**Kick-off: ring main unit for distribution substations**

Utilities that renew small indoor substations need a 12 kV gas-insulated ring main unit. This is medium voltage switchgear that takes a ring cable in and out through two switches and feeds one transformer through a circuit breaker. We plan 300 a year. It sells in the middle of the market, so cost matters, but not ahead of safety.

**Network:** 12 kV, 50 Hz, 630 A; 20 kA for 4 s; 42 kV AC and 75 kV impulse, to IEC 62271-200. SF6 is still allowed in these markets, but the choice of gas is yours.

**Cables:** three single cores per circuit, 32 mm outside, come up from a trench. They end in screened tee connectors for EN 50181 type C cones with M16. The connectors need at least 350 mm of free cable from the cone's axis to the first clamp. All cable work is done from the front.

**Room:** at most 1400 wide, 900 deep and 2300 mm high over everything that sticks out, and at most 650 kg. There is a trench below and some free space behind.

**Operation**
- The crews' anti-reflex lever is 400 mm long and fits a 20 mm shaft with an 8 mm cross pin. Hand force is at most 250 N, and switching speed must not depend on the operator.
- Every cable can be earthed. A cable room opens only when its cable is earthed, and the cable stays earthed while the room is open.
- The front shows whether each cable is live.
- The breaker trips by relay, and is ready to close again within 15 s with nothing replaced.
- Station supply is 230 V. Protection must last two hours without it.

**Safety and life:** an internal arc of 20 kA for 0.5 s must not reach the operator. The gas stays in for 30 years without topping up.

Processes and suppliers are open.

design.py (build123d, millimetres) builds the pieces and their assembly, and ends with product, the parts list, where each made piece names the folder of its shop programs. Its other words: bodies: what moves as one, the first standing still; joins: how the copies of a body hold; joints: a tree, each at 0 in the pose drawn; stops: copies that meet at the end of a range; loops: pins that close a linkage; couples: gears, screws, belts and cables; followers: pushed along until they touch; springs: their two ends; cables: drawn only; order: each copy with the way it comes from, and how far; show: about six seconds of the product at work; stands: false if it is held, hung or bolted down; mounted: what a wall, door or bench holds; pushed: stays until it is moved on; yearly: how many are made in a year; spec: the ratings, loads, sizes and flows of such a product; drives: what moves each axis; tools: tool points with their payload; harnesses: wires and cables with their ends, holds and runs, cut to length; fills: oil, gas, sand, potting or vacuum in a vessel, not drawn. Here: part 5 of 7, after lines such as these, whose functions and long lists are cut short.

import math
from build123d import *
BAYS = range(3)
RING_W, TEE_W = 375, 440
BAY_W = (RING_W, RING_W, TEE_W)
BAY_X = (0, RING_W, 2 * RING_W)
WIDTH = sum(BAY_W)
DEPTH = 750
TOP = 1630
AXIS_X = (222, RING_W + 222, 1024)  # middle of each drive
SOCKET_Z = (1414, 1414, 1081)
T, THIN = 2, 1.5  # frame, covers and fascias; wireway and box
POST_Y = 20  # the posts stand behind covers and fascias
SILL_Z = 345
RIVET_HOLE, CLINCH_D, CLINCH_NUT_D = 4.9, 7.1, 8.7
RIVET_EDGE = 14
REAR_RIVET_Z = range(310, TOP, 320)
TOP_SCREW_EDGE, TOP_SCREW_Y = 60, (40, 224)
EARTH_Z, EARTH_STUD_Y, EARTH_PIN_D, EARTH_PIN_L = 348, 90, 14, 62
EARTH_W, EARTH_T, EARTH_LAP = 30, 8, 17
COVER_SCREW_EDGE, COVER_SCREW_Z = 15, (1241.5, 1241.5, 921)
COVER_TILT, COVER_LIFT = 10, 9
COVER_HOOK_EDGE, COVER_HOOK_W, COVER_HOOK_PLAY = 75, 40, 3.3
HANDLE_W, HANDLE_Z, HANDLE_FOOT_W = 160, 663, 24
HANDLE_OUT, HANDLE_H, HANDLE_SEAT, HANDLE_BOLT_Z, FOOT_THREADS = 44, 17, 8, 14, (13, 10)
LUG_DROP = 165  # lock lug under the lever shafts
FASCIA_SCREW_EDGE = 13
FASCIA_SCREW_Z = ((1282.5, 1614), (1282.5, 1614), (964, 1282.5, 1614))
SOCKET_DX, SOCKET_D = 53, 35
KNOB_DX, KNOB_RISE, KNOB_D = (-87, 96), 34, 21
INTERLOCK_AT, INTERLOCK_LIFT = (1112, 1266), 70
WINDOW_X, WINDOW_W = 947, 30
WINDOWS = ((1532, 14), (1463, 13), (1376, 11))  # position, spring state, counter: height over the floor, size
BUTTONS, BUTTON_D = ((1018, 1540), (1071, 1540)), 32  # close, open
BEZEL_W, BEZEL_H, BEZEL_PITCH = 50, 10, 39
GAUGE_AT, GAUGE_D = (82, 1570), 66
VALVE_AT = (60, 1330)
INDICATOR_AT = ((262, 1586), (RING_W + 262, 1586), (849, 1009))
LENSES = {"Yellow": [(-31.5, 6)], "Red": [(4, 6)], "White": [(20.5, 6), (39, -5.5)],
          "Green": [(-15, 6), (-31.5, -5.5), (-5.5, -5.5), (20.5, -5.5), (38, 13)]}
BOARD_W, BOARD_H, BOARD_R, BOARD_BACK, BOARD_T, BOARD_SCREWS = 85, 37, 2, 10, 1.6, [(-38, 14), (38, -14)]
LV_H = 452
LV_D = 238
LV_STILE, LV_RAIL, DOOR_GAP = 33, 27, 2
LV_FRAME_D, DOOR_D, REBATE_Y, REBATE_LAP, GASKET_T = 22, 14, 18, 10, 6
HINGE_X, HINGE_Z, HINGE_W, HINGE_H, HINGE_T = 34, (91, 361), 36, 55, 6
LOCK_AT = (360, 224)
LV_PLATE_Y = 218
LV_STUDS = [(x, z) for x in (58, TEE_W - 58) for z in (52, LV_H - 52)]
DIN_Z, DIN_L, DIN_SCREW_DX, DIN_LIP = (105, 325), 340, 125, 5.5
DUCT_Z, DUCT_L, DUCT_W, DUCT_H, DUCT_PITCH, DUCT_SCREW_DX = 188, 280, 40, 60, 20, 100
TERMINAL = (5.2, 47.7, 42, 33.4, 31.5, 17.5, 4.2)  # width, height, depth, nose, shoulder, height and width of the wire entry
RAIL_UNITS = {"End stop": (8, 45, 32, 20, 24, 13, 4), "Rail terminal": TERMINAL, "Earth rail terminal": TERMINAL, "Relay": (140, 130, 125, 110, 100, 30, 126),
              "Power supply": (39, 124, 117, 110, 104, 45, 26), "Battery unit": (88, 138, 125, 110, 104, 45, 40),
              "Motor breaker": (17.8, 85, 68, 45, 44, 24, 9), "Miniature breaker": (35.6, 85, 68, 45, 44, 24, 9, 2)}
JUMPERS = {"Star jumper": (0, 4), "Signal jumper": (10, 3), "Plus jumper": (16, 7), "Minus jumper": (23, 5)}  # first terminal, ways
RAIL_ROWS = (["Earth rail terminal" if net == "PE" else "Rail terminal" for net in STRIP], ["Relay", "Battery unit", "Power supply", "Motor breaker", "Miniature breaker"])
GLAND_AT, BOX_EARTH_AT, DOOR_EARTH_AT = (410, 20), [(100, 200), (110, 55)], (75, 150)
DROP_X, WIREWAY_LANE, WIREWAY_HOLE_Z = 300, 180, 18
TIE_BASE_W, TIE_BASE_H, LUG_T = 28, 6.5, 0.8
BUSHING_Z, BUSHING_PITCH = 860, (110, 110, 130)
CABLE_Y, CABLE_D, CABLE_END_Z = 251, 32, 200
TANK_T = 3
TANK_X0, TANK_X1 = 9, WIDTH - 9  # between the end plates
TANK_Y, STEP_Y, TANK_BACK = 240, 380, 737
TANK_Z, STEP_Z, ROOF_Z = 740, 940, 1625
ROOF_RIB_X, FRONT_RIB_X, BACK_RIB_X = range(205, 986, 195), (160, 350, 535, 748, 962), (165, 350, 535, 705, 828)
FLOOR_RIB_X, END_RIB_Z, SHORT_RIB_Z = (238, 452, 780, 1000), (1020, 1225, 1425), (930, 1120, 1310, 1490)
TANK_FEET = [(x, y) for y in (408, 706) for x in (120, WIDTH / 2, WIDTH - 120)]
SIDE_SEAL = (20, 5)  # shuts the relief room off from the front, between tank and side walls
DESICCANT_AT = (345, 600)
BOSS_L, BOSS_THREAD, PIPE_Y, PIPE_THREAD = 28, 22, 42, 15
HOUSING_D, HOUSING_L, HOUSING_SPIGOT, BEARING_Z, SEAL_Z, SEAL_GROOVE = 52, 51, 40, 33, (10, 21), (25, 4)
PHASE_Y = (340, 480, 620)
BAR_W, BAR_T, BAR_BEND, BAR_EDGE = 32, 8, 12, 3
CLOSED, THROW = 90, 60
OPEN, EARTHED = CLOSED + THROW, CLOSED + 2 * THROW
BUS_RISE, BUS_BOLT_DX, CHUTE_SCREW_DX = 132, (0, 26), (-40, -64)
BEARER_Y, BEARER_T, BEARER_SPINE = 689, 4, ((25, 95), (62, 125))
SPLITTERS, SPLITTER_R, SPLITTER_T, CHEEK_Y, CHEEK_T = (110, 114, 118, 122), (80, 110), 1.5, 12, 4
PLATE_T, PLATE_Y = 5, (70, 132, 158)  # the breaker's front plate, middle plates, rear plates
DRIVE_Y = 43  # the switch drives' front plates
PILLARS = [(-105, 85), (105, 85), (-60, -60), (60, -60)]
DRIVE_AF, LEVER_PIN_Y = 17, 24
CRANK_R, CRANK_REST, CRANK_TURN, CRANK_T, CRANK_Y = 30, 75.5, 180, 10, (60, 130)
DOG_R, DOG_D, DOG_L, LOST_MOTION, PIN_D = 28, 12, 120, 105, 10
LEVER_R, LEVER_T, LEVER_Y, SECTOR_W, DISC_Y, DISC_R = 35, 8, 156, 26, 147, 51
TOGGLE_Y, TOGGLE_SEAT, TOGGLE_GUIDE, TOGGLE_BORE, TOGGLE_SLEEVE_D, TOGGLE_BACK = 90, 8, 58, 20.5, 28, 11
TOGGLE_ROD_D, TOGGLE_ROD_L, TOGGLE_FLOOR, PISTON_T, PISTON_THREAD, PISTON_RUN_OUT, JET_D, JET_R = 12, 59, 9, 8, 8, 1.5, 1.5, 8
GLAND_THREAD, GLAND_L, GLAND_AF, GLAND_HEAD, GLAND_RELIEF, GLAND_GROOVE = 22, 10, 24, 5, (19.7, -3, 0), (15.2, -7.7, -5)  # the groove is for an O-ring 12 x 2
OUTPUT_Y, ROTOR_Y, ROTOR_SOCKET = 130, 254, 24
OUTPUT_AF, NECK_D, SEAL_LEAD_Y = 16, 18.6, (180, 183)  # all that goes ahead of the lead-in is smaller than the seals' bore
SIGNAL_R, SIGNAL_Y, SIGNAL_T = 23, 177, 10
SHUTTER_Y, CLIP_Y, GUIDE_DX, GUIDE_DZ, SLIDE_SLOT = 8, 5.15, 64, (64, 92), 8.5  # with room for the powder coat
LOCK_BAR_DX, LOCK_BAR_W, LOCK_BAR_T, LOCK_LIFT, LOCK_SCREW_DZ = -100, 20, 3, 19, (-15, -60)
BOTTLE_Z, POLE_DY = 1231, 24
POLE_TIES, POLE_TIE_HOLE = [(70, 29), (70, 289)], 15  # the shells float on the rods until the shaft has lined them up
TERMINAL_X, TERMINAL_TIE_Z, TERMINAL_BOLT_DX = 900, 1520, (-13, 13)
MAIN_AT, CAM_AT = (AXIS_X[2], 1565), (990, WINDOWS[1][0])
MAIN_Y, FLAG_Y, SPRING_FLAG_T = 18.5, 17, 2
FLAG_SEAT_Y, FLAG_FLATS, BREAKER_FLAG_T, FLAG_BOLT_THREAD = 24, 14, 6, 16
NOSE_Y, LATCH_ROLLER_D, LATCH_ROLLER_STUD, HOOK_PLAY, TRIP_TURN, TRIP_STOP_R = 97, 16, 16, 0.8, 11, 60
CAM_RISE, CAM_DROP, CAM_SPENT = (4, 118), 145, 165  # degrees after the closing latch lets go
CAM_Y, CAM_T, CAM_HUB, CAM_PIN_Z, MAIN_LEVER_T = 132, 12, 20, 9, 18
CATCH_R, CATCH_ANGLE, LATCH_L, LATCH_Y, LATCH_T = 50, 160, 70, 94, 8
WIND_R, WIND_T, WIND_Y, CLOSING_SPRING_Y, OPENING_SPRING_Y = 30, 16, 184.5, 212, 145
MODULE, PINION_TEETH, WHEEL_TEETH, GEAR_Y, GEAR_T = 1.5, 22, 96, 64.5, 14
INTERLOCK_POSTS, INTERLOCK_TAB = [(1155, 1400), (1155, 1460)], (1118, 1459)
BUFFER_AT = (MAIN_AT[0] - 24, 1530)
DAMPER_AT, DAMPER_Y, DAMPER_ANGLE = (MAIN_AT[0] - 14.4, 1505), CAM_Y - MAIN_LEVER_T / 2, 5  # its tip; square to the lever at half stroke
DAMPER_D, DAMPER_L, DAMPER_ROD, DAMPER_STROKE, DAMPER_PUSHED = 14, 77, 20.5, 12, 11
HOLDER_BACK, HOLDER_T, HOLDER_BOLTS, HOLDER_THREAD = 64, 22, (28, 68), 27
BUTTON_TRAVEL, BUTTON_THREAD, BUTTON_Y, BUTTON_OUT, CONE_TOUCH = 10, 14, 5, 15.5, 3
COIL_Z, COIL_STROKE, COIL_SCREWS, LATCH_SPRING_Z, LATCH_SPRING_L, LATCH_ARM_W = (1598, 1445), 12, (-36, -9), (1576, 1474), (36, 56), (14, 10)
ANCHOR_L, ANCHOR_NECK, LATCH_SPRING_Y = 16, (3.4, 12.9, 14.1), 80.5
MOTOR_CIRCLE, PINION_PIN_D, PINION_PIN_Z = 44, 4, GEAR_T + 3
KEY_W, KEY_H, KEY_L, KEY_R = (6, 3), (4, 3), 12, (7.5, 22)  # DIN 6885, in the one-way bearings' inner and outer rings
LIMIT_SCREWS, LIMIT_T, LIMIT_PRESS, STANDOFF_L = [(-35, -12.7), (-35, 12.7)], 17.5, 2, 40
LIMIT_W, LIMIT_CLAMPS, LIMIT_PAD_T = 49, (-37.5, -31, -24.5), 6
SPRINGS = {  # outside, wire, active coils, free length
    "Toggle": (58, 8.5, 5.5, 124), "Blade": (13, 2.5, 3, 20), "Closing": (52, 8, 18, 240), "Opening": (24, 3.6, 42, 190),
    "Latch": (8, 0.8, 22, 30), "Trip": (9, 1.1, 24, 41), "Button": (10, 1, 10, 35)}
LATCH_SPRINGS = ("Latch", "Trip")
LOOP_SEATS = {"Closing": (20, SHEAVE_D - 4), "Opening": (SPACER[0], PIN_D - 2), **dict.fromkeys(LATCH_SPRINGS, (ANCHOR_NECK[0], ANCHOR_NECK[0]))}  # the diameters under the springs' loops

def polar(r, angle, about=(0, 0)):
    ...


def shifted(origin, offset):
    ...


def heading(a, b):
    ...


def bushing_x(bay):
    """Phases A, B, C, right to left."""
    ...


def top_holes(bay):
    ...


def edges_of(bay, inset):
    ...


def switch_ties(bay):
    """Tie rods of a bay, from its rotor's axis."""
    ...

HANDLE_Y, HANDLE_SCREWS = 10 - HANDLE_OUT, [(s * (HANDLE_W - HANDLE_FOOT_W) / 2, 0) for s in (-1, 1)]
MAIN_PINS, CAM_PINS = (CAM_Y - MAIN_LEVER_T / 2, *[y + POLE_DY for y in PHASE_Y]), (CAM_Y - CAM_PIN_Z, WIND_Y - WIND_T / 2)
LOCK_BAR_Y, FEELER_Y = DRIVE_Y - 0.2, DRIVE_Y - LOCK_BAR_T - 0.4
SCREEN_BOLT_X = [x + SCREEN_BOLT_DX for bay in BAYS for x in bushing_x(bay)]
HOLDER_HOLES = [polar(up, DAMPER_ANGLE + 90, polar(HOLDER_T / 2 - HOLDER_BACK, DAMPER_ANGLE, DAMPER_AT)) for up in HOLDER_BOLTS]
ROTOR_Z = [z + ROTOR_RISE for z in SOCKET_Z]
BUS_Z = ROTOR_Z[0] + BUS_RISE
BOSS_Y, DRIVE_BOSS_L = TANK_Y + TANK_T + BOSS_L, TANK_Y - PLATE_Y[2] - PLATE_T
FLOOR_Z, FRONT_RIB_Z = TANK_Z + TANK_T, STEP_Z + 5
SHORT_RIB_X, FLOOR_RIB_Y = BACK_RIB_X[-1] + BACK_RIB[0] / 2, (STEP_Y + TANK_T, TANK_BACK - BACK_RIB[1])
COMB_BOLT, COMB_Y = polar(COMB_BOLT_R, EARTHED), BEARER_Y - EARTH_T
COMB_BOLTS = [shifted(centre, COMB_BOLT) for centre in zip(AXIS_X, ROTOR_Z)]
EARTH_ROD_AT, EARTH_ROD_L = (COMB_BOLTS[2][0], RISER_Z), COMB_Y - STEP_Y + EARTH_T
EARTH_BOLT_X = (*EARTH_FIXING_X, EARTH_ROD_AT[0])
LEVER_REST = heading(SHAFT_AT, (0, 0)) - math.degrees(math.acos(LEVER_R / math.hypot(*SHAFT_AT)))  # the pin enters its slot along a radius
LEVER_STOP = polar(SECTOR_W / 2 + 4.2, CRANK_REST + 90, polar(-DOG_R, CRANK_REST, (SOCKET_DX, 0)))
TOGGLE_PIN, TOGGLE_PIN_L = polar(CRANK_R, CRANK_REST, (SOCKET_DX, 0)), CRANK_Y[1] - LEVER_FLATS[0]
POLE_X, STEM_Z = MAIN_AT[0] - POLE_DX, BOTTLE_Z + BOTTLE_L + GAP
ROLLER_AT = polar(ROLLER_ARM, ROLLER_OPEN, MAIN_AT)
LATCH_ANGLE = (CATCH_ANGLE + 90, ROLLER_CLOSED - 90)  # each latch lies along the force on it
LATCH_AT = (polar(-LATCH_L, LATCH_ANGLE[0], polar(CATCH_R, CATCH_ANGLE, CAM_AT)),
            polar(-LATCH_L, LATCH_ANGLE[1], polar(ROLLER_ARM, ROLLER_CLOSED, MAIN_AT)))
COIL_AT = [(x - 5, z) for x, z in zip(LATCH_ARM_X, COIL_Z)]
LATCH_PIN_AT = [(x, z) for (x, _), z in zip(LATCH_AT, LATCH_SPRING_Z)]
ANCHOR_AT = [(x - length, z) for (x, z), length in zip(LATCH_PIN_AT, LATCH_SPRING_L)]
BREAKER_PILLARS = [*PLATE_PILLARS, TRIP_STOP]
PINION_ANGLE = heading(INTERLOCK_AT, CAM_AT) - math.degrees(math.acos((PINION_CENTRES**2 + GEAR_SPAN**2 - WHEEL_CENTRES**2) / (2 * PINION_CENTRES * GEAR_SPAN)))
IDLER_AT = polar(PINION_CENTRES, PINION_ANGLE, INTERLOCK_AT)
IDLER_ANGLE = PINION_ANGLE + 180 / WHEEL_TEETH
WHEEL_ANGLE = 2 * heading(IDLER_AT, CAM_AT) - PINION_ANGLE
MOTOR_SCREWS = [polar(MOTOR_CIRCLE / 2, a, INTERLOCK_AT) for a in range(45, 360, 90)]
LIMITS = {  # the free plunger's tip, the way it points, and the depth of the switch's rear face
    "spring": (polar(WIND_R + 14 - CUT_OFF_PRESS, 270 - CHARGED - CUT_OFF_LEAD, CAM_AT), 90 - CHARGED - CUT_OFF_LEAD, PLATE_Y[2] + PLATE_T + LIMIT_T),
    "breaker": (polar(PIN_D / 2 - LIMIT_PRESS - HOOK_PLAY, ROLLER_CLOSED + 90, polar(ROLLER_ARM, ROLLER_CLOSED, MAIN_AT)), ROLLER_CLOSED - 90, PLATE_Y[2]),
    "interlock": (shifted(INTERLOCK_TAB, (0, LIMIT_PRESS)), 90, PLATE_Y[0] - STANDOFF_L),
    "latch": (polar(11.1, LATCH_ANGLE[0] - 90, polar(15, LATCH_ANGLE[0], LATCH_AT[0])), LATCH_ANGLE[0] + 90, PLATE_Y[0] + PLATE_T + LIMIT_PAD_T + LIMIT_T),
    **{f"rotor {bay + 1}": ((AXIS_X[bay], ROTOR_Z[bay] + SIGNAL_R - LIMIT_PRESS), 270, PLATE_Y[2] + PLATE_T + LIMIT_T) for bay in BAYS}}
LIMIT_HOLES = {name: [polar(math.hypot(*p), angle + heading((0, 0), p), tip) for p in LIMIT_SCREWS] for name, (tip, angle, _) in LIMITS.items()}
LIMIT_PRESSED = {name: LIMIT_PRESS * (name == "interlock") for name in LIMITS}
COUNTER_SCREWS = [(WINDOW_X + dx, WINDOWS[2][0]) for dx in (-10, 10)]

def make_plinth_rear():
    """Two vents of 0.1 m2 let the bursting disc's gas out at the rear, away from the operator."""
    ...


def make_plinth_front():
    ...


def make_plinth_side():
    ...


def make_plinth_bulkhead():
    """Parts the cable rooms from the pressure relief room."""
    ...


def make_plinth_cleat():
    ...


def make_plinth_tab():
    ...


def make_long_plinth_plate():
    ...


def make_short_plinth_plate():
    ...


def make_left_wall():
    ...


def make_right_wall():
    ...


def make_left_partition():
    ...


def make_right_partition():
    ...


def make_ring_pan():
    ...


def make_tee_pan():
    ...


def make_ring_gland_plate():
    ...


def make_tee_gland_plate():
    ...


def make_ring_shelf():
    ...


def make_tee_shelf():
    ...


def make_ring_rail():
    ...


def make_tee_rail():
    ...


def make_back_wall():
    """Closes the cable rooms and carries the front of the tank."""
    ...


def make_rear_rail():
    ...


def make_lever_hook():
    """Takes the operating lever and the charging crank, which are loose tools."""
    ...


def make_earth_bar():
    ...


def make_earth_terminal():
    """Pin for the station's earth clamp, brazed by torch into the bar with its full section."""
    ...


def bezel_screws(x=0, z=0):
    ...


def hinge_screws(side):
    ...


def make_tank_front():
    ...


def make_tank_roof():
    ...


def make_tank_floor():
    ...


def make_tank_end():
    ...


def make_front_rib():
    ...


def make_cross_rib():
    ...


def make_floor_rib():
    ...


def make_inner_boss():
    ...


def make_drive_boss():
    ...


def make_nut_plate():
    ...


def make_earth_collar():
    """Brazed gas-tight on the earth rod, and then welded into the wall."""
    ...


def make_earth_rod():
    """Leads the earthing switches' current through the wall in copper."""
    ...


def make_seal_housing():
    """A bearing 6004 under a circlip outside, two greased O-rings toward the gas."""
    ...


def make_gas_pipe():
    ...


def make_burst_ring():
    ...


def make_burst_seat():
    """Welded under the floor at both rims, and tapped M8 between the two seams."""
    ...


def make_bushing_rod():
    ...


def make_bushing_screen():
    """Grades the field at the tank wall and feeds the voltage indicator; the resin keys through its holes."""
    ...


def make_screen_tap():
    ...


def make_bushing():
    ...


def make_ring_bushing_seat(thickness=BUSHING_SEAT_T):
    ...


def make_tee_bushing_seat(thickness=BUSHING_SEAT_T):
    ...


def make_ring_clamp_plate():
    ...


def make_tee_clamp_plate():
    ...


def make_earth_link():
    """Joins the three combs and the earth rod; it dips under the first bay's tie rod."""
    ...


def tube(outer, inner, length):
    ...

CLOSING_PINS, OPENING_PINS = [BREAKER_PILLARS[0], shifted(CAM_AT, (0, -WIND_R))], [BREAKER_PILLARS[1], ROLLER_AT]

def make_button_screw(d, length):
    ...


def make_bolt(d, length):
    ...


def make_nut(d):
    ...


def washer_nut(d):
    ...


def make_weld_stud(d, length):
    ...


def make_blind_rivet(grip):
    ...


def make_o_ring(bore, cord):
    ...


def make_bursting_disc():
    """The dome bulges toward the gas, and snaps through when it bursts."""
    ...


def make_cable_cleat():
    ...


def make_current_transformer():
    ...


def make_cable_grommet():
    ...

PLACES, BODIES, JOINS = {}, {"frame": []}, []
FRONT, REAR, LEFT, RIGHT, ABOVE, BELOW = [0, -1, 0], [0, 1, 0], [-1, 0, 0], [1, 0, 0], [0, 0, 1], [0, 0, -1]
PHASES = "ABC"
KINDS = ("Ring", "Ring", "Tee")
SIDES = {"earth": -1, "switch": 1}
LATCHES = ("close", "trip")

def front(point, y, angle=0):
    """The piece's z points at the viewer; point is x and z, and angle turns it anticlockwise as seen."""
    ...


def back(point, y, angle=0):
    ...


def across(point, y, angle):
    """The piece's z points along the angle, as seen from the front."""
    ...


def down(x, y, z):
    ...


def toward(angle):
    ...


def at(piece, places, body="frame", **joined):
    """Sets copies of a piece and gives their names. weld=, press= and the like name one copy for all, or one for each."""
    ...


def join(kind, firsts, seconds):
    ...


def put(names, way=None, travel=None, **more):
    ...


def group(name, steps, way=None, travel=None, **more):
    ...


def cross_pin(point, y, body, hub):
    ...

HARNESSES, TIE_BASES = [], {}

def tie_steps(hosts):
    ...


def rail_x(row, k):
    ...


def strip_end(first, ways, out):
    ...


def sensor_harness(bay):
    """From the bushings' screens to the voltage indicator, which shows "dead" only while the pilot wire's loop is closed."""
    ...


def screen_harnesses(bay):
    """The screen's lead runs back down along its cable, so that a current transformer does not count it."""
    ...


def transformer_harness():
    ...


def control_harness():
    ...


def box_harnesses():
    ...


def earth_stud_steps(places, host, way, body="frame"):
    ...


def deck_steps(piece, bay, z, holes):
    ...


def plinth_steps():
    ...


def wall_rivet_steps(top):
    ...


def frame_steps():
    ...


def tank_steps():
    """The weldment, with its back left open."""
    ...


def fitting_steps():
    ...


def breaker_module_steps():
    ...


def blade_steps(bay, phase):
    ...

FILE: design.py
def switch_steps():
    """The live parts go in through the open back, phase by phase."""
    centres = list(zip(AXIS_X, ROTOR_Z))
    ties = [shifted(centres[bay], p) for bay in BAYS for p in switch_ties(bay)]
    pole_ties = [shifted((AXIS_X[2], BOTTLE_Z), p) for p in POLE_TIES]
    steps = [put(at("Tie rod", [back(p, BOSS_Y - 18) for p in ties]), REAR, 500),
             put(at("End insulator", [back(p, BOSS_Y) for p in ties]), REAR, 500),
             *group("breaker module", breaker_module_steps(), REAR, 740)]
    for bay in BAYS:
        shaft = at("Output shaft", back(centres[bay], 0), f"rotor {bay + 1}")
        rotor = at("Rotor shaft", back(centres[bay], ROTOR_Y, OPEN), f"rotor {bay + 1}", glue=shaft)
        steps += group(f"shaft {bay + 1}", [put(shaft), put(rotor, REAR, 30)], REAR, 620)
    for phase, y in enumerate(PHASE_Y):
        face, lugs = y + 1.5 * BAR_T, [(bushing_x(bay)[phase], BUSHING_Z) for bay in BAYS]
        laps = [[(x + dx, BUS_Z) for dx in BUS_BOLT_DX] for x in AXIS_X[:2]] + [[(TERMINAL_X + dx, BUS_Z) for dx in TERMINAL_BOLT_DX]]
        for bay in BAYS:
            contact = at("Bus contact", front(centres[bay], y + BAR_T / 2, CLOSED)) if bay < 2 else at("Pole terminal", Pos(TERMINAL_X, y, STEM_Z + BAR_T))
            bolts = at("Bus bolt", [front(p, y - BAR_T / 2) for p in laps[bay]])
            tip = [put(at("Arcing tip", front(centres[bay], y + BAR_T / 2, CLOSED), braze=contact), LEFT, 20)] if bay < 2 else []
            steps += [*group(f"blades {bay + 1}{PHASES[phase]}", blade_steps(bay, phase), REAR, 450),
                      *group(f"lap {bay + 1}{PHASES[phase]}", [put(contact), *tip, put(bolts, FRONT, 40)], REAR, 450)]
        braid = Pos(TERMINAL_X, y + POLE_DY, STEM_Z)
        steps += [put(at("Bolt M10", braid * Pos(Z=2 * BAR_T)), path=[[0, 0, 32], [0, 450, 0]]),
                  put(at("Braid ferrule", braid), path=[[0, 0, -25], [0, 450, 0]]),
                  put(at("Nut M10", braid * Rot(180, 0, 0)), path=[[0, 0, -20], [0, 450, 0]]),
                  put(at("Busbar", front((0, BUS_Z), face)), REAR, 450),
                  put(at("Bus nut", [back(p, face) for lap in laps for p in lap]), REAR, 450),
                  put(at("Bolt M12", [back(p, PHASE_Y[1] + BAR_T / 2) for p in lugs]), REAR, 300)]
        for bay in (0, 1):
            cheeks = at("Chute carrier", front(centres[bay], y + CHEEK_Y + CHEEK_T)) + at("Chute cheek", front(centres[bay], y - CHEEK_Y))
            plates = at("Splitter plate", [front(centres[bay], y, a) for a in SPLITTERS])
            join("glue", plates, cheeks)
            steps += [*group(f"arc chute {bay + 1}{PHASES[phase]}", [put(cheeks[:1]), put(plates, FRONT, 10), put(cheeks[1:], FRONT, 10)], REAR, 450),
                      put(at("Screw M5", [back((AXIS_X[bay] + dx, BUS_Z), face + CHEEK_T) for dx in CHUTE_SCREW_DX]), REAR, 450)]
        steps.append(put(at("Phase insulator" if phase < 2 else "End insulator", [back(p, y + BAR_T / 2) for p in ties if phase == 2 or p not in pole_ties]), REAR, 450))
    for bay, (centre, bolt) in enumerate(zip(centres, COMB_BOLTS)):
        comb = at("Earth comb", front(centre, COMB_Y, EARTHED))
        contacts = at("Earth contact", [front(centre, y + BAR_T / 2, EARTHED) for y in PHASE_Y], braze=comb)
        steps += [*group(f"earth comb {bay + 1}", [put(comb), put(contacts, toward(EARTHED + 180), 20), put(at("Comb bolt", front(bolt, COMB_Y - BAR_T)), FRONT, 40)], REAR, 500),
                  put(at("Bolt M12", back(bolt, BOSS_Y + BAR_T)), path=[[0, 40, 0], [50 * way for way in toward(EARTHED - 90)], [0, 500, 0]])]
    steps += [put(at("Earth link", front((0, 0), BEARER_Y)), REAR, 70), put(at("Bolt M12", back(EARTH_ROD_AT, BEARER_Y)), REAR, 90)]
    for bay, centre in enumerate(centres):
        plate = at(f"{KINDS[bay]} bearer", front(centre, BEARER_Y + BEARER_T), weld=["Tank roof-1"])
        steps += group(f"bearer {bay + 1}", [put(plate), put(at("Bush 16", front(centre, BEARER_Y), press=plate), FRONT, 20)], REAR, 60)
    return [*steps, put(at("Nut M12", [back(p, BEARER_Y + BEARER_T) for p in ties]) + at("Washer nut M12", [back(p, BEARER_Y + BEARER_T) for p in COMB_BOLTS]), REAR, 60)]


def bearing_steps(point, body, shaft, housing):
    place = front(point, TANK_Y - BEARING_Z)
    return [put(at("Bearing outer ring", place, press=[housing]) + at("Bearing inner ring", place, body, press=[shaft]), FRONT, 220),
            put(at("Bore circlip", place * Pos(Z=12)), FRONT, 220)]


def flag_steps(piece, point, y, t, body, travel):
    return [put(at(piece, front(point, y), body), FRONT, travel), put(at("Flag screw", front(point, y - t), body), FRONT, 60)]


def wheel_steps(name, point, angle, body, shaft, shaft_body):
    """A gear wheel on a keyed one-way bearing."""
    place, middle = front(point, GEAR_Y, angle), GEAR_Y - GEAR_T / 2
    wheel = at("Gear wheel", place, body)
    rings = at("Clutch outer ring", place, body, press=wheel) + at("Clutch inner ring", front(point, GEAR_Y), shaft_body, press=shaft)
    return [put(at("Key", front(shifted(point, (KEY_R[0], 0)), middle), shaft_body), path=[[5, 0, 0], [0, -100, 0]]),
            *group(name, [put(wheel), put(rings, FRONT, 20), put(at("Outer key", front(polar(KEY_R[1], angle, point), middle, angle), body, press=rings[:1]), FRONT, 20)], FRONT, 100),
            put(at("Shaft circlip", front(point, GEAR_Y - GEAR_T, 90), shaft_body), FRONT, 100)]


def slider_steps(piece, origin, knob, posts, body, post="Guide post"):
    knob_steps = [put(at(piece, front(origin, SHUTTER_Y), body)), put(at("Slider knob", front(knob, SHUTTER_Y - T), body), FRONT, 10),
                  put(at("Screw M5", back(knob, SHUTTER_Y), body), REAR, 40)]
    return [put(at(post, [back(p, 0) for p in posts]), FRONT, 100),
            *group(body, knob_steps, FRONT, 50),
            put(at("Wave washer", [front(p, SHUTTER_Y - T) for p in posts]), FRONT, 30),
            put(at("Slider clip", [front(p, CLIP_Y) for p in posts]), LEFT, 12)]


def dashpot_steps(n, toggle_rod, place):
    """Gland and piston go on the rod before it enters the sleeve."""
    mouth, body = place * down(0, 0, 2 * TOGGLE_PIN[0] - TOGGLE_SEAT - TOGGLE_GUIDE), f"toggle sleeve {n}"
    return [put(toggle_rod),
            *group(f"toggle gland {n}", [put(at("Toggle gland", mouth, body)), put(at("Rod seal", mouth * Pos(Z=sum(GLAND_GROOVE[1:]) / 2), body), LEFT, 20)], LEFT, 40),
            put(at("Toggle piston", place * Pos(Z=TOGGLE_SEAT + TOGGLE_ROD_L), f"toggle rod {n}"), LEFT, 20)]


def lever_shaft_steps(bay, side, s):
    """One crankshaft, pressed together in a jig round its half of the spring guide."""
    body, z = f"{side} shaft {bay + 1}", SOCKET_Z[bay]
    centre, angle = (AXIS_X[bay] + s * SOCKET_DX, z), 90 + s * (CRANK_REST - 90)
    journals = at("Lever shaft", back(centre, 0, angle), body) + at("Crank journal", back(centre, 0, angle), body)
    cranks = at("Toggle crank", [front(centre, y, angle) for y in CRANK_Y], body, press=journals)
    piece, eye = "Toggle rod" if s > 0 else "Toggle sleeve", polar(CRANK_R, angle, centre)
    pins = at("Dog pin", front(polar(-DOG_R, angle, centre), LEVER_Y), body) + at("Toggle pin", front(eye, CRANK_Y[1]), body)
    join("press", pins, cranks)
    place = across(eye, TOGGLE_Y, 90 + 90 * s)
    guide = at(piece, place, f"{piece.lower()} {bay + 1}")
    half = group(f"piston rod {bay + 1}", dashpot_steps(bay + 1, guide, place), REAR, 100) if s > 0 else [put(guide, REAR, 100)]
    return [put(journals[:1]), put(cranks[:1], REAR, 20), put(pins, REAR, 40), *half, put(cranks[1:], REAR, 60), put(journals[1:], REAR, 60)]


def switch_drive_steps(bay):
    n, origin, centre = bay + 1, (AXIS_X[bay], SOCKET_Z[bay]), (AXIS_X[bay], ROTOR_Z[bay])
    rotor, output = f"rotor {n}", f"Output shaft-{n}"
    shafts, pillars = [shifted(origin, (s * SOCKET_DX, 0)) for s in (-1, 1)], [shifted(origin, p) for p in PILLARS]
    first, middle, rear = [at(f"Drive {which} plate", front(origin, y + PLATE_T)) for which, y in zip(("front", "middle", "rear"), (DRIVE_Y, *PLATE_Y[1:]))]
    steps = [*bearing_steps(centre, rotor, output, f"Seal housing-{n}"),
             put(at("Signal cam", front(centre, SIGNAL_Y, OPEN), rotor), FRONT, 200),
             put(at("Set screw", across(polar(-NECK_D / 2 - 8, OPEN, centre), SIGNAL_Y - SIGNAL_T / 2, OPEN + 180), rotor), toward(OPEN + 180), 20),
             *group(f"rear plate {n}", [put(rear), put(at("Bush 16", [front(p, PLATE_Y[2]) for p in shafts], press=rear), FRONT, 20),
                                        put(at("Pin 8", [front(shifted(origin, (s * LEVER_STOP[0], LEVER_STOP[1])), PLATE_Y[2] + PLATE_T) for s in (-1, 1)], press=rear), FRONT, 20),
                                        *limit_steps(rotor, REAR)], FRONT, 200)]
    for (side, s), shaft in zip(SIDES.items(), shafts):
        body, angle = f"{side} lever {n}", 90 + s * (LEVER_REST - 90)
        lever = at("Drive lever", (front if s > 0 else back)(shaft, LEVER_Y - LEVER_T / 2, angle), body)
        steps += group(body, [put(lever), put(at("Lever pin", front(polar(LEVER_R, angle, shaft), LEVER_Y), body, press=lever), FRONT, 20)], FRONT, 200)
    toggle = [*group(f"earth crank {n}", lever_shaft_steps(bay, "earth", -1)),
              put(at("Toggle spring", across(shifted(origin, (TOGGLE_SEAT - TOGGLE_PIN[0], TOGGLE_PIN[1])), TOGGLE_Y, 0)), RIGHT, 60),
              *group(f"switch crank {n}", lever_shaft_steps(bay, "switch", 1), RIGHT, 60)]
    steps += [put(at("Slotted disc", front(centre, DISC_Y), rotor, press=[output]), FRONT, 200),
              put(at("Short spacer", [front(p, PLATE_Y[2]) for p in pillars]), FRONT, 200),
              *group(f"middle plate {n}", [put(middle), put(at("Short bush", back(centre, PLATE_Y[1] + PLATE_T), press=middle), REAR, 20),
                                          put(at("Short bush", [front(p, PLATE_Y[1]) for p in shafts], press=middle), FRONT, 20)], FRONT, 200),
              *flag_steps("Switch flag", centre, OUTPUT_Y, THIN, rotor, 200),
              *group(f"toggle {n}", toggle, path=[[0, -44, 0], [0, 0, -46], [0, -160, 0]]),
              put(at("Long spacer", [front(p, PLATE_Y[1]) for p in pillars]), FRONT, 200),
              *group(f"front plate {n}", [put(first), put(at("Bush 20", [back(p, DRIVE_Y + PLATE_T) for p in shafts], press=first), REAR, 20)], FRONT, 120),
              put(at("Pillar bolt", [front(p, DRIVE_Y) for p in pillars]), FRONT, 220),
              put(at("Lock bar", front(origin, LOCK_BAR_Y), f"lock bar {n}"), FRONT, 100),
              put(at("Cover feeler", front(origin, FEELER_Y), f"feeler {n}"), FRONT, 100),
              put(at("Shoulder screw", [front(shifted(origin, (LOCK_BAR_DX, z)), DRIVE_Y) for z in LOCK_SCREW_DZ]), FRONT, 100)]
    for k, (side, s) in enumerate(SIDES.items()):
        angle = 90 + s * (CRANK_REST - 180)
        pin = at("Pin 8", across(polar(-15, angle, shafts[k]), LEVER_PIN_Y, angle), f"{side} shaft {n}", press=[f"Lever shaft-{2 * bay + k + 1}"])
        steps.append(put(pin, toward(angle), 40))
    for (side, s), dx in zip(SIDES.items(), KNOB_DX):
        steps += slider_steps(f"{side.title()} shutter", origin, shifted(origin, (dx, KNOB_RISE)), [shifted(origin, (s * GUIDE_DX, z)) for z in GUIDE_DZ], f"{side} shutter {n}")
    return steps


def hooked(name, pins, y):
    way = heading(*pins)
    return at(f"{name} spring", across(polar(-(SPRINGS[name][1] + LOOP_SEATS[name][0]) / 2, way, pins[0]), y, way))


def latch_steps(k, plate):
    name, behind = LATCHES[k], PLATE_Y[0] + PLATE_T
    (x, z), latch = COIL_AT[k], at(("Closing latch", "Trip latch")[k], front(LATCH_AT[k], LATCH_Y, LATCH_ANGLE[k]), f"{name} latch")
    plunger = at("Button rod", back(BUTTONS[k], 0), f"{name} button")
    return [put(at("Button guide", back(BUTTONS[k], 0), press=plate), FRONT, 100),
            *group(f"{name} rod", [put(plunger), put(at("Button cone", back(BUTTONS[k], behind), f"{name} button", press=plunger), REAR, 10)], REAR, 120),
            put(at("Latch pivot", back(LATCH_AT[k], 0)), REAR, 40),
            put(at("Nut M8", front(LATCH_AT[k], PLATE_Y[0])), FRONT, 100),
            *group(f"{name} latch", [put(latch), put(at("Anchor pin", front(LATCH_PIN_AT[k], LATCH_Y), f"{name} latch", press=latch), FRONT, 20)], REAR, 30),
            put(at("Latch clip", back(LATCH_AT[k], LATCH_Y + 0.1, 270)), ABOVE, 100),
            put(at("Anchor pin", back(ANCHOR_AT[k], 2 * LATCH_SPRING_Y - LATCH_Y), press=plate), REAR, 40),
            put(hooked(LATCH_SPRINGS[k], (ANCHOR_AT[k], LATCH_PIN_AT[k]), LATCH_SPRING_Y), path=[[0, 0, -7], [-12, 0, 0], [0, 40, 0]]),
            put(at("Coil frame", Pos(x, behind, z)) + at("Coil plunger", across((x, z), behind + 14, 0), f"{name} coil"), REAR, 40),
            put(at("Screw M4", [front((x + dx, z), PLATE_Y[0]) for dx in COIL_SCREWS]), FRONT, 100)]


def limit_steps(name, way, screw="Limit screw"):
    tip, angle, y = LIMITS[name]
    plunger = across(polar(-LIMIT_PRESSED[name], angle, tip), y - LIMIT_T / 2, angle)
    return [put(at("Limit case", front(tip, y, angle)) + at("Limit plunger", plunger, f"{name} limit"), way, 120),
            put(at(screw, [back(p, y) if way == REAR else front(p, y - LIMIT_T) for p in LIMIT_HOLES[name]]), way, 120)]


def damper_steps():
    """An oil damper takes the last 11 degrees of the opening stroke, so that the contacts do not rebound."""
    tip, way = across(DAMPER_AT, DAMPER_Y, DAMPER_ANGLE), toward(DAMPER_ANGLE)
    damper = at("Damper body", tip * Pos(Z=DAMPER_PUSHED - DAMPER_ROD)) + at("Damper rod", tip * Pos(Z=-DAMPER_ROD), "damper")
    return [*group("damper", [put(at("Damper holder", tip * Pos(Z=-HOLDER_BACK))), put(damper, way, 50),
                              put(at("Damper nut", tip * Pos(Z=HOLDER_T - HOLDER_BACK)), way, 50)], FRONT, 200),
            put(at("Bolt M10", [back(p, PLATE_Y[2] + PLATE_T) for p in HOLDER_HOLES]), path=[[0, 35, 0], [0, 0, 120]])]


def breaker_drive_steps():
    behind, shaft = PLATE_Y[0] + PLATE_T, ["Breaker shaft-1"]
    first, rear = at("Breaker front plate", front((0, 0), behind)), at("Breaker rear plate", front((0, 0), PLATE_Y[2] + PLATE_T))
    cam_shaft, cam, crank = at("Cam shaft", back(CAM_AT, 0), "cam"), at("Closing cam", front(CAM_AT, CAM_Y), "cam"), at("Spring crank", front(CAM_AT, WIND_Y), "cam")
    lever, stop = at("Main lever", front(MAIN_AT, CAM_Y), "breaker"), at("Pin 12", front(BUFFER_AT, PLATE_Y[2] + PLATE_T), press=rear)
    stud = at("Idler stud", back(IDLER_AT, 0))
    return [*bearing_steps(MAIN_AT, "breaker", shaft[0], "Seal housing-4"),
            *group("breaker rear plate", [
                put(rear), *tie_steps(rear), put(at("Bush 20", [front(p, PLATE_Y[2]) for p in (MAIN_AT, CAM_AT)], press=rear), FRONT, 20), put(stop, FRONT, 20),
                *limit_steps("spring", REAR), *limit_steps("breaker", FRONT),
                put(at("Buffer", front(BUFFER_AT, CAM_Y), press=stop), FRONT, 30), put(cam_shaft, FRONT, 100), put(crank, REAR, 30),
                put(cross_pin(CAM_AT, CAM_PINS[1], "cam", cam_shaft), LEFT, 180),
                put(at("Spring sheave", back(CLOSING_PINS[1], 0), "cam"), REAR, 30),
                put(at("Crank pin", back(CLOSING_PINS[1], 0), "cam", press=crank), REAR, 60)], FRONT, 250),
            put(at("Breaker pillar", [back(p, 0) for p in BREAKER_PILLARS]), FRONT, 200),
            put(hooked("Closing", CLOSING_PINS, CLOSING_SPRING_Y), LEFT, 60),
            *group("main lever", [put(at("Roller pin", back(ROLLER_AT, 0), "breaker", press=lever)),
                                  put(at("Cam roller", front(ROLLER_AT, CAM_Y - MAIN_LEVER_T - 0.2), "breaker"), REAR, 70), put(lever, REAR, 60),
                                  put(at("Latch roller", front(ROLLER_AT, NOSE_Y), "breaker"), FRONT, 30)], FRONT, 200),
            put(cross_pin(MAIN_AT, MAIN_PINS[0], "breaker", shaft), RIGHT, 200),
            put(hooked("Opening", OPENING_PINS, OPENING_SPRING_Y), FRONT, 200),
            *damper_steps(),
            *group("closing cam", [put(cam), put(at("Catch pin", front(polar(CATCH_R, CATCH_ANGLE - CAM_SPENT, CAM_AT), CAM_Y - CAM_HUB), "cam", press=cam), FRONT, 20)], FRONT, 200),
            put(cross_pin(CAM_AT, CAM_PINS[0], "cam", cam_shaft), RIGHT, 220),
            *group("breaker front plate", [
                put(first), *tie_steps(first), put(at("Bush 20", [back(p, behind) for p in (MAIN_AT, CAM_AT)], press=first), REAR, 20), *latch_steps(0, first), *latch_steps(1, first),
                put(stud, FRONT, 120), put(at("Washer nut M12", back(IDLER_AT, behind)), REAR, 40),
                put(at("Standoff", [front(p, PLATE_Y[0]) for p in LIMIT_HOLES["interlock"]]), FRONT, 100), *limit_steps("interlock", FRONT),
                put(at("Limit pad", front(LIMITS["latch"][0], behind + LIMIT_PAD_T, LIMITS["latch"][1])), REAR, 40), *limit_steps("latch", REAR, "Long limit screw"),
                put(at("Counter", front((WINDOW_X, WINDOWS[2][0]), PLATE_Y[0])), FRONT, 100),
                put(at("Screw M4", [back(p, behind) for p in COUNTER_SCREWS]), REAR, 40),
                put(at("Motor case", front(INTERLOCK_AT, behind)) + at("Motor shaft", front(INTERLOCK_AT, behind, PINION_ANGLE), "motor"), REAR, 70),
                put(at("Screw M5", [front(p, PLATE_Y[0]) for p in MOTOR_SCREWS]), FRONT, 100),
                put(at("Pinion", front(INTERLOCK_AT, GEAR_Y, PINION_ANGLE), "motor"), FRONT, 100),
                put(at("Pinion pin", across(polar(-12, PINION_ANGLE + 90, INTERLOCK_AT), GEAR_Y - PINION_PIN_Z, PINION_ANGLE + 90), "motor", press=["Pinion-1"]),
                    toward(PINION_ANGLE + 90), 30)], FRONT, 260),
            put(at("Plate bolt", [front(p, PLATE_Y[0]) for p in BREAKER_PILLARS]), FRONT, 100),
            *wheel_steps("backstop wheel", IDLER_AT, IDLER_ANGLE, "idler", stud, "frame"),
            *wheel_steps("freewheel", CAM_AT, WHEEL_ANGLE, "cam", cam_shaft, "cam"),  # lets the spring run ahead of the motor
            put(at("Breaker flag", front(MAIN_AT, FLAG_SEAT_Y), "breaker"), FRONT, 50),
            put(at("Flag bolt", front(MAIN_AT, FLAG_SEAT_Y - BREAKER_FLAG_T), "breaker"), FRONT, 50),
            *flag_steps("Spring flag", CAM_AT, FLAG_Y, SPRING_FLAG_T, "cam", 50),
            *slider_steps("Interlock slider", INTERLOCK_AT, INTERLOCK_AT, INTERLOCK_POSTS, "interlock", "Long guide post"),
            put(at("Button spring", [back(p, BUTTON_Y) for p in BUTTONS]), FRONT, 60),
            put(at("Red button", front(BUTTONS[0], BUTTON_Y), "close button") + at("Green button", front(BUTTONS[1], BUTTON_Y), "trip button"), FRONT, 30)]


def closing_steps():
    plate = at("Tank back", front((0, 0), TANK_BACK + TANK_T))
    join("weld", plate, ["Tank roof-1", "Tank floor-1", "Tank end-1", "Tank end-2"])
    ribs = at("Back rib", [front((x, (FLOOR_Z + ROOF_Z) / 2), TANK_BACK, 90) for x in BACK_RIB_X], weld=plate)
    ribs += at("Short rib", [front(((SHORT_RIB_X + TANK_X1) / 2, z), TANK_BACK) for z in SHORT_RIB_Z], weld=plate)
    return [put(at("Desiccant", Pos(*DESICCANT_AT, TANK_Z + TANK_T)), path=[[0, 0, 40], [0, 220, 0]]),
            put(at("Flange nut", Pos(*DESICCANT_AT, TANK_Z + TANK_T + 21)), path=[[0, 0, 20], [0, 160, 0]]),
            *group("back", [put(plate), put(ribs, FRONT, 20)], REAR, 60),
            put(at("Gas gauge", front(GAUGE_AT, PIPE_Y)), FRONT, 80),
            put(at("Fill valve", front(VALVE_AT, PIPE_Y)), FRONT, 80),
            put(at("Earth riser", front((EARTH_ROD_AT[0], EARTH_Z), STEP_Y - EARTH_T)), FRONT, 400),
            put(at("Bolt M12", front(EARTH_ROD_AT, STEP_Y - 2 * EARTH_T)), FRONT, 400),
            *[put(at("Side seal", Pos(x, STEP_Y + SIDE_SEAL[0] / 2, TANK_Z) * Rot(0, 0, angle), glue=[f"Tank end-{k + 1}"]), toward(angle), 20)
              for k, (x, angle) in enumerate(((TANK_X0 - TANK_T, 180), (TANK_X1 + TANK_T, 0)))]]


def mounting_steps():
    faces = [(x, STEP_Y - EARTH_T * (1 + (x == EARTH_ROD_AT[0]))) for x in EARTH_BOLT_X]
    tops = [deck_steps(f"{kind} top plate", bay, TOP, top_holes(bay)) for bay, kind in enumerate(KINDS)]
    tops[2].append(put(at("Clinch nut", [down(x, TOP_SCREW_Y[0], TOP - T) for x in edges_of(2, TOP_SCREW_EDGE)], press=["Tee top plate-1"]), BELOW, 40))
    return [put(at("Flange nut", [down(*p, TANK_Z - T) for p in TANK_FEET]), path=[[0, 0, -120], [0, 360, 0]]),
            put(at("Bolt M10", [back((x, EARTH_Z), STEP_Y + T) for x in EARTH_BOLT_X]), REAR, 420),
            put(at("Nut M10", [front((x, EARTH_Z), y) for x, y in faces]), path=[[0, -30, 0], [0, 0, 20], [0, -400, 0]]),
            *[step for bay in BAYS for step in group(f"top plate {bay + 1}", tops[bay], ABOVE, 100)],
            *wall_rivet_steps(top=True),
            put(at("Rear panel", front((0, 0), DEPTH)), REAR, 20),
            put(at("Rivet", [back((x, z), DEPTH) for x in (RIVET_EDGE, WIDTH - RIVET_EDGE) for z in REAR_RIVET_Z]), REAR, 20)]


def control_plate_steps():
    middle = BAY_X[2] + TEE_W / 2
    rails = at("Hat rail", [front((middle, TOP + z), LV_PLATE_Y) for z in DIN_Z])
    fixings = [*[(DIN_SCREW_DX, z, 1) for z in DIN_Z], (DUCT_SCREW_DX, DUCT_Z, 2)]
    steps = [put(at("Mounting plate", Pos(BAY_X[2], 0, TOP))), put(rails + at("Wire duct", front((middle, TOP + DUCT_Z), LV_PLATE_Y)), FRONT, 20),
             put(at("Screw M4", [front((middle + s * dx, TOP + z), LV_PLATE_Y - t) for dx, z, t in fixings for s in (-1, 1)]), FRONT, 60)]
    for rail, z, units in zip(rails, DIN_Z, RAIL_ROWS):
        row = ["End stop", *units, "End stop"]
        x = middle - sum(RAIL_UNITS[name][0] for name in row) / 2
        for name in row:
            place = front((x + RAIL_UNITS[name][0] / 2, TOP + z), LV_PLATE_Y - 7.5 + DIN_LIP)
            steps.append(put(at(name, place, clamp=[rail]) if name == "End stop" else at(name, place), RIGHT, DIN_L + 40))
            x += RAIL_UNITS[name][0]
    for name, (first, ways) in JUMPERS.items():
        jumper = at(name, front(((rail_x(0, first) + rail_x(0, first + ways - 1)) / 2, TOP + DIN_Z[0]), LV_PLATE_Y - 7.5 - TERMINAL[2]))
        join("press", jumper, [strip_end(first + k, 1, ABOVE)["on"] for k in range(ways)])
        steps.append(put(jumper, FRONT, 100))
    return [*steps, put(at("Duct cover", front((middle, TOP + DUCT_Z), LV_PLATE_Y), snap=["Wire duct-1"]), FRONT, 100)]

def door_steps():
    origin = (BAY_X[2], TOP)
    lock, hinges = shifted(origin, LOCK_AT), [Pos(BAY_X[2] + HINGE_X, -HINGE_T, TOP + z) for z in HINGE_Z]
    steps = group("box door", [
        put(at("Box door", front(origin, 0), "door")),
        *earth_stud_steps([back(shifted(origin, DOOR_EARTH_AT), THIN)], ["Box door-1"], REAR, "door"),
        put(at("Hinge fixed leaf", hinges) + at("Hinge moving leaf", hinges, "door"), FRONT, 10),
        put(at("Hinge screw", [back(shifted(origin, p), THIN) for p in hinge_screws(1)], "door"), REAR, 30),
        put(at("Lock housing", front(lock, 0), "door") + at("Lock plug", front(lock, 0), "lock"), FRONT, 40),
        put(at("Lock nut", back(lock, THIN), "door"), REAR, 30),
        put(at("Lock cam", back(lock, REBATE_Y + THIN), "lock"), REAR, 10)],
        turn={"at": [WIDTH - LV_STILE - REBATE_LAP, REBATE_Y + THIN, TOP], "axis": ABOVE, "angle": 6}, path=[[-14, -1.3, 0], [0, -60, 0]])
    away = {name: [0, -100, 0] for name in BODIES["door"] + BODIES["lock"] + ["Hinge fixed leaf-1", "Hinge fixed leaf-2"]}  # the screws go in through the opening
    return [*steps, put(at("Hinge screw", [back(shifted(origin, p), THIN) for p in hinge_screws(-1)]), path=[[0, 30, 0], [60, 0, 0], [0, -60, 0]], aside=away)]


def top_steps():
    origin, corner = (BAY_X[2], TOP), Pos(BAY_X[2], 0, TOP)
    screws = [(x, y) for bay in BAYS for x in edges_of(bay, TOP_SCREW_EDGE) for y in TOP_SCREW_Y]
    hood, body = at("Wireway", Pos(Z=TOP)), at("Box body", corner)
    floor, roof = at("Box floor", corner, weld=body), at("Box roof", corner * Pos(Z=LV_H - THIN), weld=body)
    frame = at("Box front", front(origin, 0), weld=body)
    rebate, studs = at("Box rebate", front(origin, REBATE_Y + THIN), weld=frame), [shifted(origin, p) for p in LV_STUDS]
    box = [put(frame), put(rebate, REAR, 10), put(body, REAR, 10),
           *group("box floor", [put(floor), *earth_stud_steps([corner * Pos(*p, THIN) for p in BOX_EARTH_AT], floor, ABOVE)], BELOW, 20), put(roof, ABOVE, 10),
           put(at("Box stud", [front(p, LV_D - THIN) for p in studs], weld=body), FRONT, 250),
           put(at("Small grommet", across((BAY_X[2], TOP + WIREWAY_HOLE_Z), WIREWAY_LANE, 180), snap=body), LEFT, 20),
           put(at("Gland", back(shifted(origin, GLAND_AT), LV_D)), REAR, 20),
           put(at("Gland nut", front(shifted(origin, GLAND_AT), LV_D - THIN)), path=[[0, -30, 0], [-60, 0, 60], [0, -230, 0]]),
           put(TIE_BASES[body[0]][tuple(FRONT)], path=[[0, -30, 0], [-60, 0, 0], [0, -230, 0]]),
           put(TIE_BASES[floor[0]][tuple(ABOVE)], path=[[0, 0, 60], [0, -230, 0]]),
           put(at("Door gasket", front(origin, REBATE_Y), glue=rebate), path=[[0, -30, 0]]),
           *group("control plate", control_plate_steps(), FRONT, 250),
           put(at("Nut M6", [front(p, LV_D - THIN - T) for p in studs]), FRONT, 250)]
    return [*group("low-voltage box", box, ABOVE, 70),
            put(at("Top screw", [Pos(*p, TOP + THIN) for p in screws[8:]]), path=[[0, 0, 20], [0, -12, 0], [0, 0, 40], [0, -260, 0]]),
            *group("wireway", [put(hood), put(at("Clinch nut", [Pos(*p, TOP + THIN) for p in screws[:8]], press=hood), path=[[0, 0, 20], [750, 0, 0]])], ABOVE, 70),
            put(at("Top screw", [down(x, y, TOP - T if y == TOP_SCREW_Y[0] else ROOF_Z) for x, y in screws[:8]]), path=[[0, 0, -18], [0, -260, 0]]),
            *door_steps()]


def cable_steps():
    points = [(x, BUSHING_Z) for bay in BAYS for x in bushing_x(bay)]
    plugs = at("Tee plug", [front(p, STEP_Y) for p in points], press=[f"Bushing-{k + 1}" for k in range(9)])
    lugs, way_out = [front((x, EARTH_Z), STEP_Y - EARTH_T - LUG_T) for x in SCREEN_BOLT_X], [[0, -30, 0], [0, 0, 20], [0, -400, 0]]
    return [put(plugs, FRONT, 380),
            put(at("Cable tail", [Pos(x, CABLE_Y, z) for x, z in points], clamp=[f"Cable cleat-{k + 1}" for k in range(9)]), BELOW, 900),
            put(at("Lug screw", [front(p, CABLE_Y - 4) for p in points]), FRONT, 320),
            put(at("Plug cap", [front(p, STEP_Y) for p in points], press=plugs), FRONT, 260),
            put(at("Screen bolt", lugs), path=way_out)]


def front_steps(bay):
    n, x, cover = bay + 1, BAY_X[bay] + BAY_W[bay] / 2, f"cover {bay + 1}"
    feet = [x + s * (HANDLE_W - HANDLE_FOOT_W) / 2 for s in (-1, 1)]
    sheet = at("Short cover" if bay == 2 else "Tall cover", front((BAY_X[bay], 0), 0), cover)
    steps = group(cover, [
        put(sheet),
        put(at("Cover hook", [Pos(u, 0, SILL_Z) for u in edges_of(bay, COVER_HOOK_EDGE)], cover, weld=sheet), REAR, 30),
        put(at("Cover lug", Pos(AXIS_X[bay] + LOCK_BAR_DX, 0, SOCKET_Z[bay] - LUG_DROP), cover, weld=sheet), REAR, 30),
        put(at("Handle foot", [Pos(u, 0, HANDLE_Z) for u in feet], cover), FRONT, 10),
        put(at("Bolt M6", [back((u, HANDLE_Z + HANDLE_BOLT_Z), T) for u in feet], cover), REAR, 100),
        put(at("Handle bar", Pos(x, HANDLE_Y, HANDLE_Z), cover), FRONT, 30),
        put(at("Handle screw", [down(u, HANDLE_Y, HANDLE_Z - 8) for u in feet], cover), BELOW, 40)],
        path=[[0, 0, COVER_LIFT], [0, -120, 0]], aside={f"Lock bar-{n}": [0, 0, LOCK_LIFT + COVER_LIFT - 1], f"Cover feeler-{n}": [0, 0, COVER_LIFT + 0.5]})
    for k, u in enumerate(edges_of(bay, COVER_SCREW_EDGE)):
        steps.append(put(at("Cover screw", front((u, COVER_SCREW_Z[bay]), 0), f"cover screw {2 * bay + k + 1}"), FRONT, 80))
    panel, lamp = at(("Gauge fascia", "Switch fascia", "Breaker fascia")[bay], front((BAY_X[bay], 0), 0)), INDICATOR_AT[bay]
    case = at("Indicator case", front(lamp, 0), snap=panel)
    fitted = [put(panel), *group(f"indicator {n}", [
        put(case),
        put([name for colour, points in LENSES.items() for name in at(f"{colour} lens", [front(shifted(lamp, p), -2) for p in points], glue=case)], REAR, 45),
        put(at("Indicator board", front(lamp, BOARD_BACK + BOARD_T)), REAR, 30),
        put(at("Board screw", [back(shifted(lamp, p), BOARD_BACK + BOARD_T) for p in BOARD_SCREWS]), REAR, 35)], FRONT, 40)]
    if bay == 2:
        fitted += [put(at("Button bezel", [front(p, 0) for p in BUTTONS]), FRONT, 10),
                   put(at("Bezel screw", [front(p, 3 - BEZEL_H) for button in BUTTONS for p in bezel_screws(*button)]), FRONT, 20)]
    return [*steps, *group(f"fascia {n}", fitted, FRONT, 90),
            put(at("Screw M4", [front((u, z), 0) for u in edges_of(bay, FASCIA_SCREW_EDGE) for z in FASCIA_SCREW_Z[bay]]), FRONT, 80)]


for each in BAYS:
    sensor_harness(each)
    screen_harnesses(each)
transformer_harness()
control_harness()
box_harnesses()

ORDER = [*plinth_steps(), *frame_steps(),
         *group("tank", [*tank_steps(), *fitting_steps(), *switch_steps(), *[step for bay in BAYS for step in switch_drive_steps(bay)],
                         *breaker_drive_steps(), *closing_steps()], ABOVE, 1320),
         *mounting_steps(), *top_steps(), *cable_steps(), *[step for bay in BAYS for step in front_steps(bay)]]


def copies(piece, shape):
    return [place * shape for place in PLACES[piece]]


if __name__ == "__main__":
    assembly = Compound(children=[
        *copies("Plinth side", make_plinth_side()),  # Plinth side
        *copies("Plinth front", make_plinth_front()),  # Plinth front
        *copies("Plinth bulkhead", make_plinth_bulkhead()),  # Plinth bulkhead
        *copies("Plinth rear", make_plinth_rear()),  # Plinth rear
        *copies("Plinth cleat", make_plinth_cleat()),  # Plinth cleat
        *copies("Plinth tab", make_plinth_tab()),  # Plinth tab
        *copies("Long plinth plate", make_long_plinth_plate()),  # Long plinth plate
        *copies("Short plinth plate", make_short_plinth_plate()),  # Short plinth plate
        *copies("Plinth screw", make_button_screw(6, 10)),  # Plinth screw
        *copies("Screw M4", make_button_screw(4, 10)),  # Screw M4
        *copies("Ring pan", make_ring_pan()),  # Ring pan
        *copies("Ring gland plate", make_ring_gland_plate()),  # Ring gland plate
        *copies("Left wall", make_left_wall()),  # Left wall
        *copies("Clinch standoff", tube(CLINCH_D, 4, POST_Y)),  # Clinch standoff
        *copies("Frame bolt", make_bolt(8, 20)),  # Frame bolt
        *copies("Cable grommet", make_cable_grommet()),  # Cable grommet
        *copies("Ring rail", make_ring_rail()),  # Ring rail
        *copies("Cable cleat", make_cable_cleat()),  # Cable cleat
        *copies("Nut M6", make_nut(6)),  # Nut M6
        *copies("Ring shelf", make_ring_shelf()),  # Ring shelf
        *copies("Right partition", make_right_partition()),  # Right partition
        *copies("Left partition", make_left_partition()),  # Left partition
        *copies("Tee pan", make_tee_pan()),  # Tee pan
        *copies("Tee gland plate", make_tee_gland_plate()),  # Tee gland plate
        *copies("Tee rail", make_tee_rail()),  # Tee rail
        *copies("Current transformer", make_current_transformer()),  # Current transformer
        *copies("Bolt M6", make_bolt(6, 12)),  # Bolt M6
        *copies("Tee shelf", make_tee_shelf()),  # Tee shelf
        *copies("Right wall", make_right_wall()),  # Right wall
        *copies("Rivet", make_blind_rivet(4)),  # Rivet
        *copies("Long rivet", make_blind_rivet(8)),  # Long rivet
        *copies("Middle rivet", make_blind_rivet(6)),  # Middle rivet
        *copies("Earth bar", make_earth_bar()),  # Earth bar
        *copies("Earth terminal", make_earth_terminal()),  # Earth terminal
        *copies("Nut M10", washer_nut(10)),  # Nut M10
        *copies("Back wall", make_back_wall()),  # Back wall
        *copies("Rear rail", make_rear_rail()),  # Rear rail
        *copies("Lever hook", make_lever_hook()),  # Lever hook
        *copies("Hook screw", make_button_screw(6, 8)),  # Hook screw
        *copies("Bond screw", make_button_screw(4, 12)),  # Bond screw
        *copies("Nut M4", make_nut(4)),  # Nut M4
        *copies("Tank front", make_tank_front()),  # Tank front
        *copies("Tank roof", make_tank_roof()),  # Tank roof
        *copies("Tank floor", make_tank_floor()),  # Tank floor
        *copies("Tank end", make_tank_end()),  # Tank end
        *copies("Seal housing", make_seal_housing()),  # Seal housing
        *copies("Gas pipe", make_gas_pipe()),  # Gas pipe
        *copies("Drive boss", make_drive_boss()),  # Drive boss
        *copies("Inner boss", make_inner_boss()),  # Inner boss
        *copies("Front rib", make_front_rib()),  # Front rib
        *copies("Ring bushing seat", make_ring_bushing_seat()),  # Ring bushing seat
        *copies("Tee bushing seat", make_tee_bushing_seat()),  # Tee bushing seat
        *copies("Earth collar", make_earth_collar()),  # Earth collar
        *copies("Earth rod", make_earth_rod()),  # Earth rod
        *copies("Earth link", make_earth_link()),  # Earth link
        *copies("Cross rib", make_cross_rib()),  # Cross rib
        *copies("Nut plate", make_nut_plate()),  # Nut plate
        *copies("Floor rib", make_floor_rib()),  # Floor rib
        *copies("Long stud", make_weld_stud(8, 30)),  # Long stud
        *copies("Short stud", make_weld_stud(8, 20)),  # Short stud
        *copies("Shaft seal", make_o_ring(20, 3)),  # Shaft seal
        *copies("Bushing", make_bushing()),  # Bushing
        *copies("Bushing rod", make_bushing_rod()),  # Bushing rod
        *copies("Bushing screen", make_bushing_screen()),  # Bushing screen
        *copies("Screen tap", make_screen_tap()),  # Screen tap
        *copies("Bushing seal", make_o_ring(75, 4)),  # Bushing seal
        *copies("Ring clamp plate", make_ring_clamp_plate()),  # Ring clamp plate
        *copies("Clamp bolt", make_bolt(8, 20)),  # Clamp bolt
        *copies("Tee clamp plate", make_tee_clamp_plate()),  # Tee clamp plate
        *copies("Burst seat", make_burst_seat()),  # Burst seat
        *copies("Burst seal", make_o_ring(130, 4)),  # Burst seal
        *copies("Bursting disc", make_bursting_disc()),  # Bursting disc
        *copies("Burst ring", make_burst_ring()),  # Burst ring
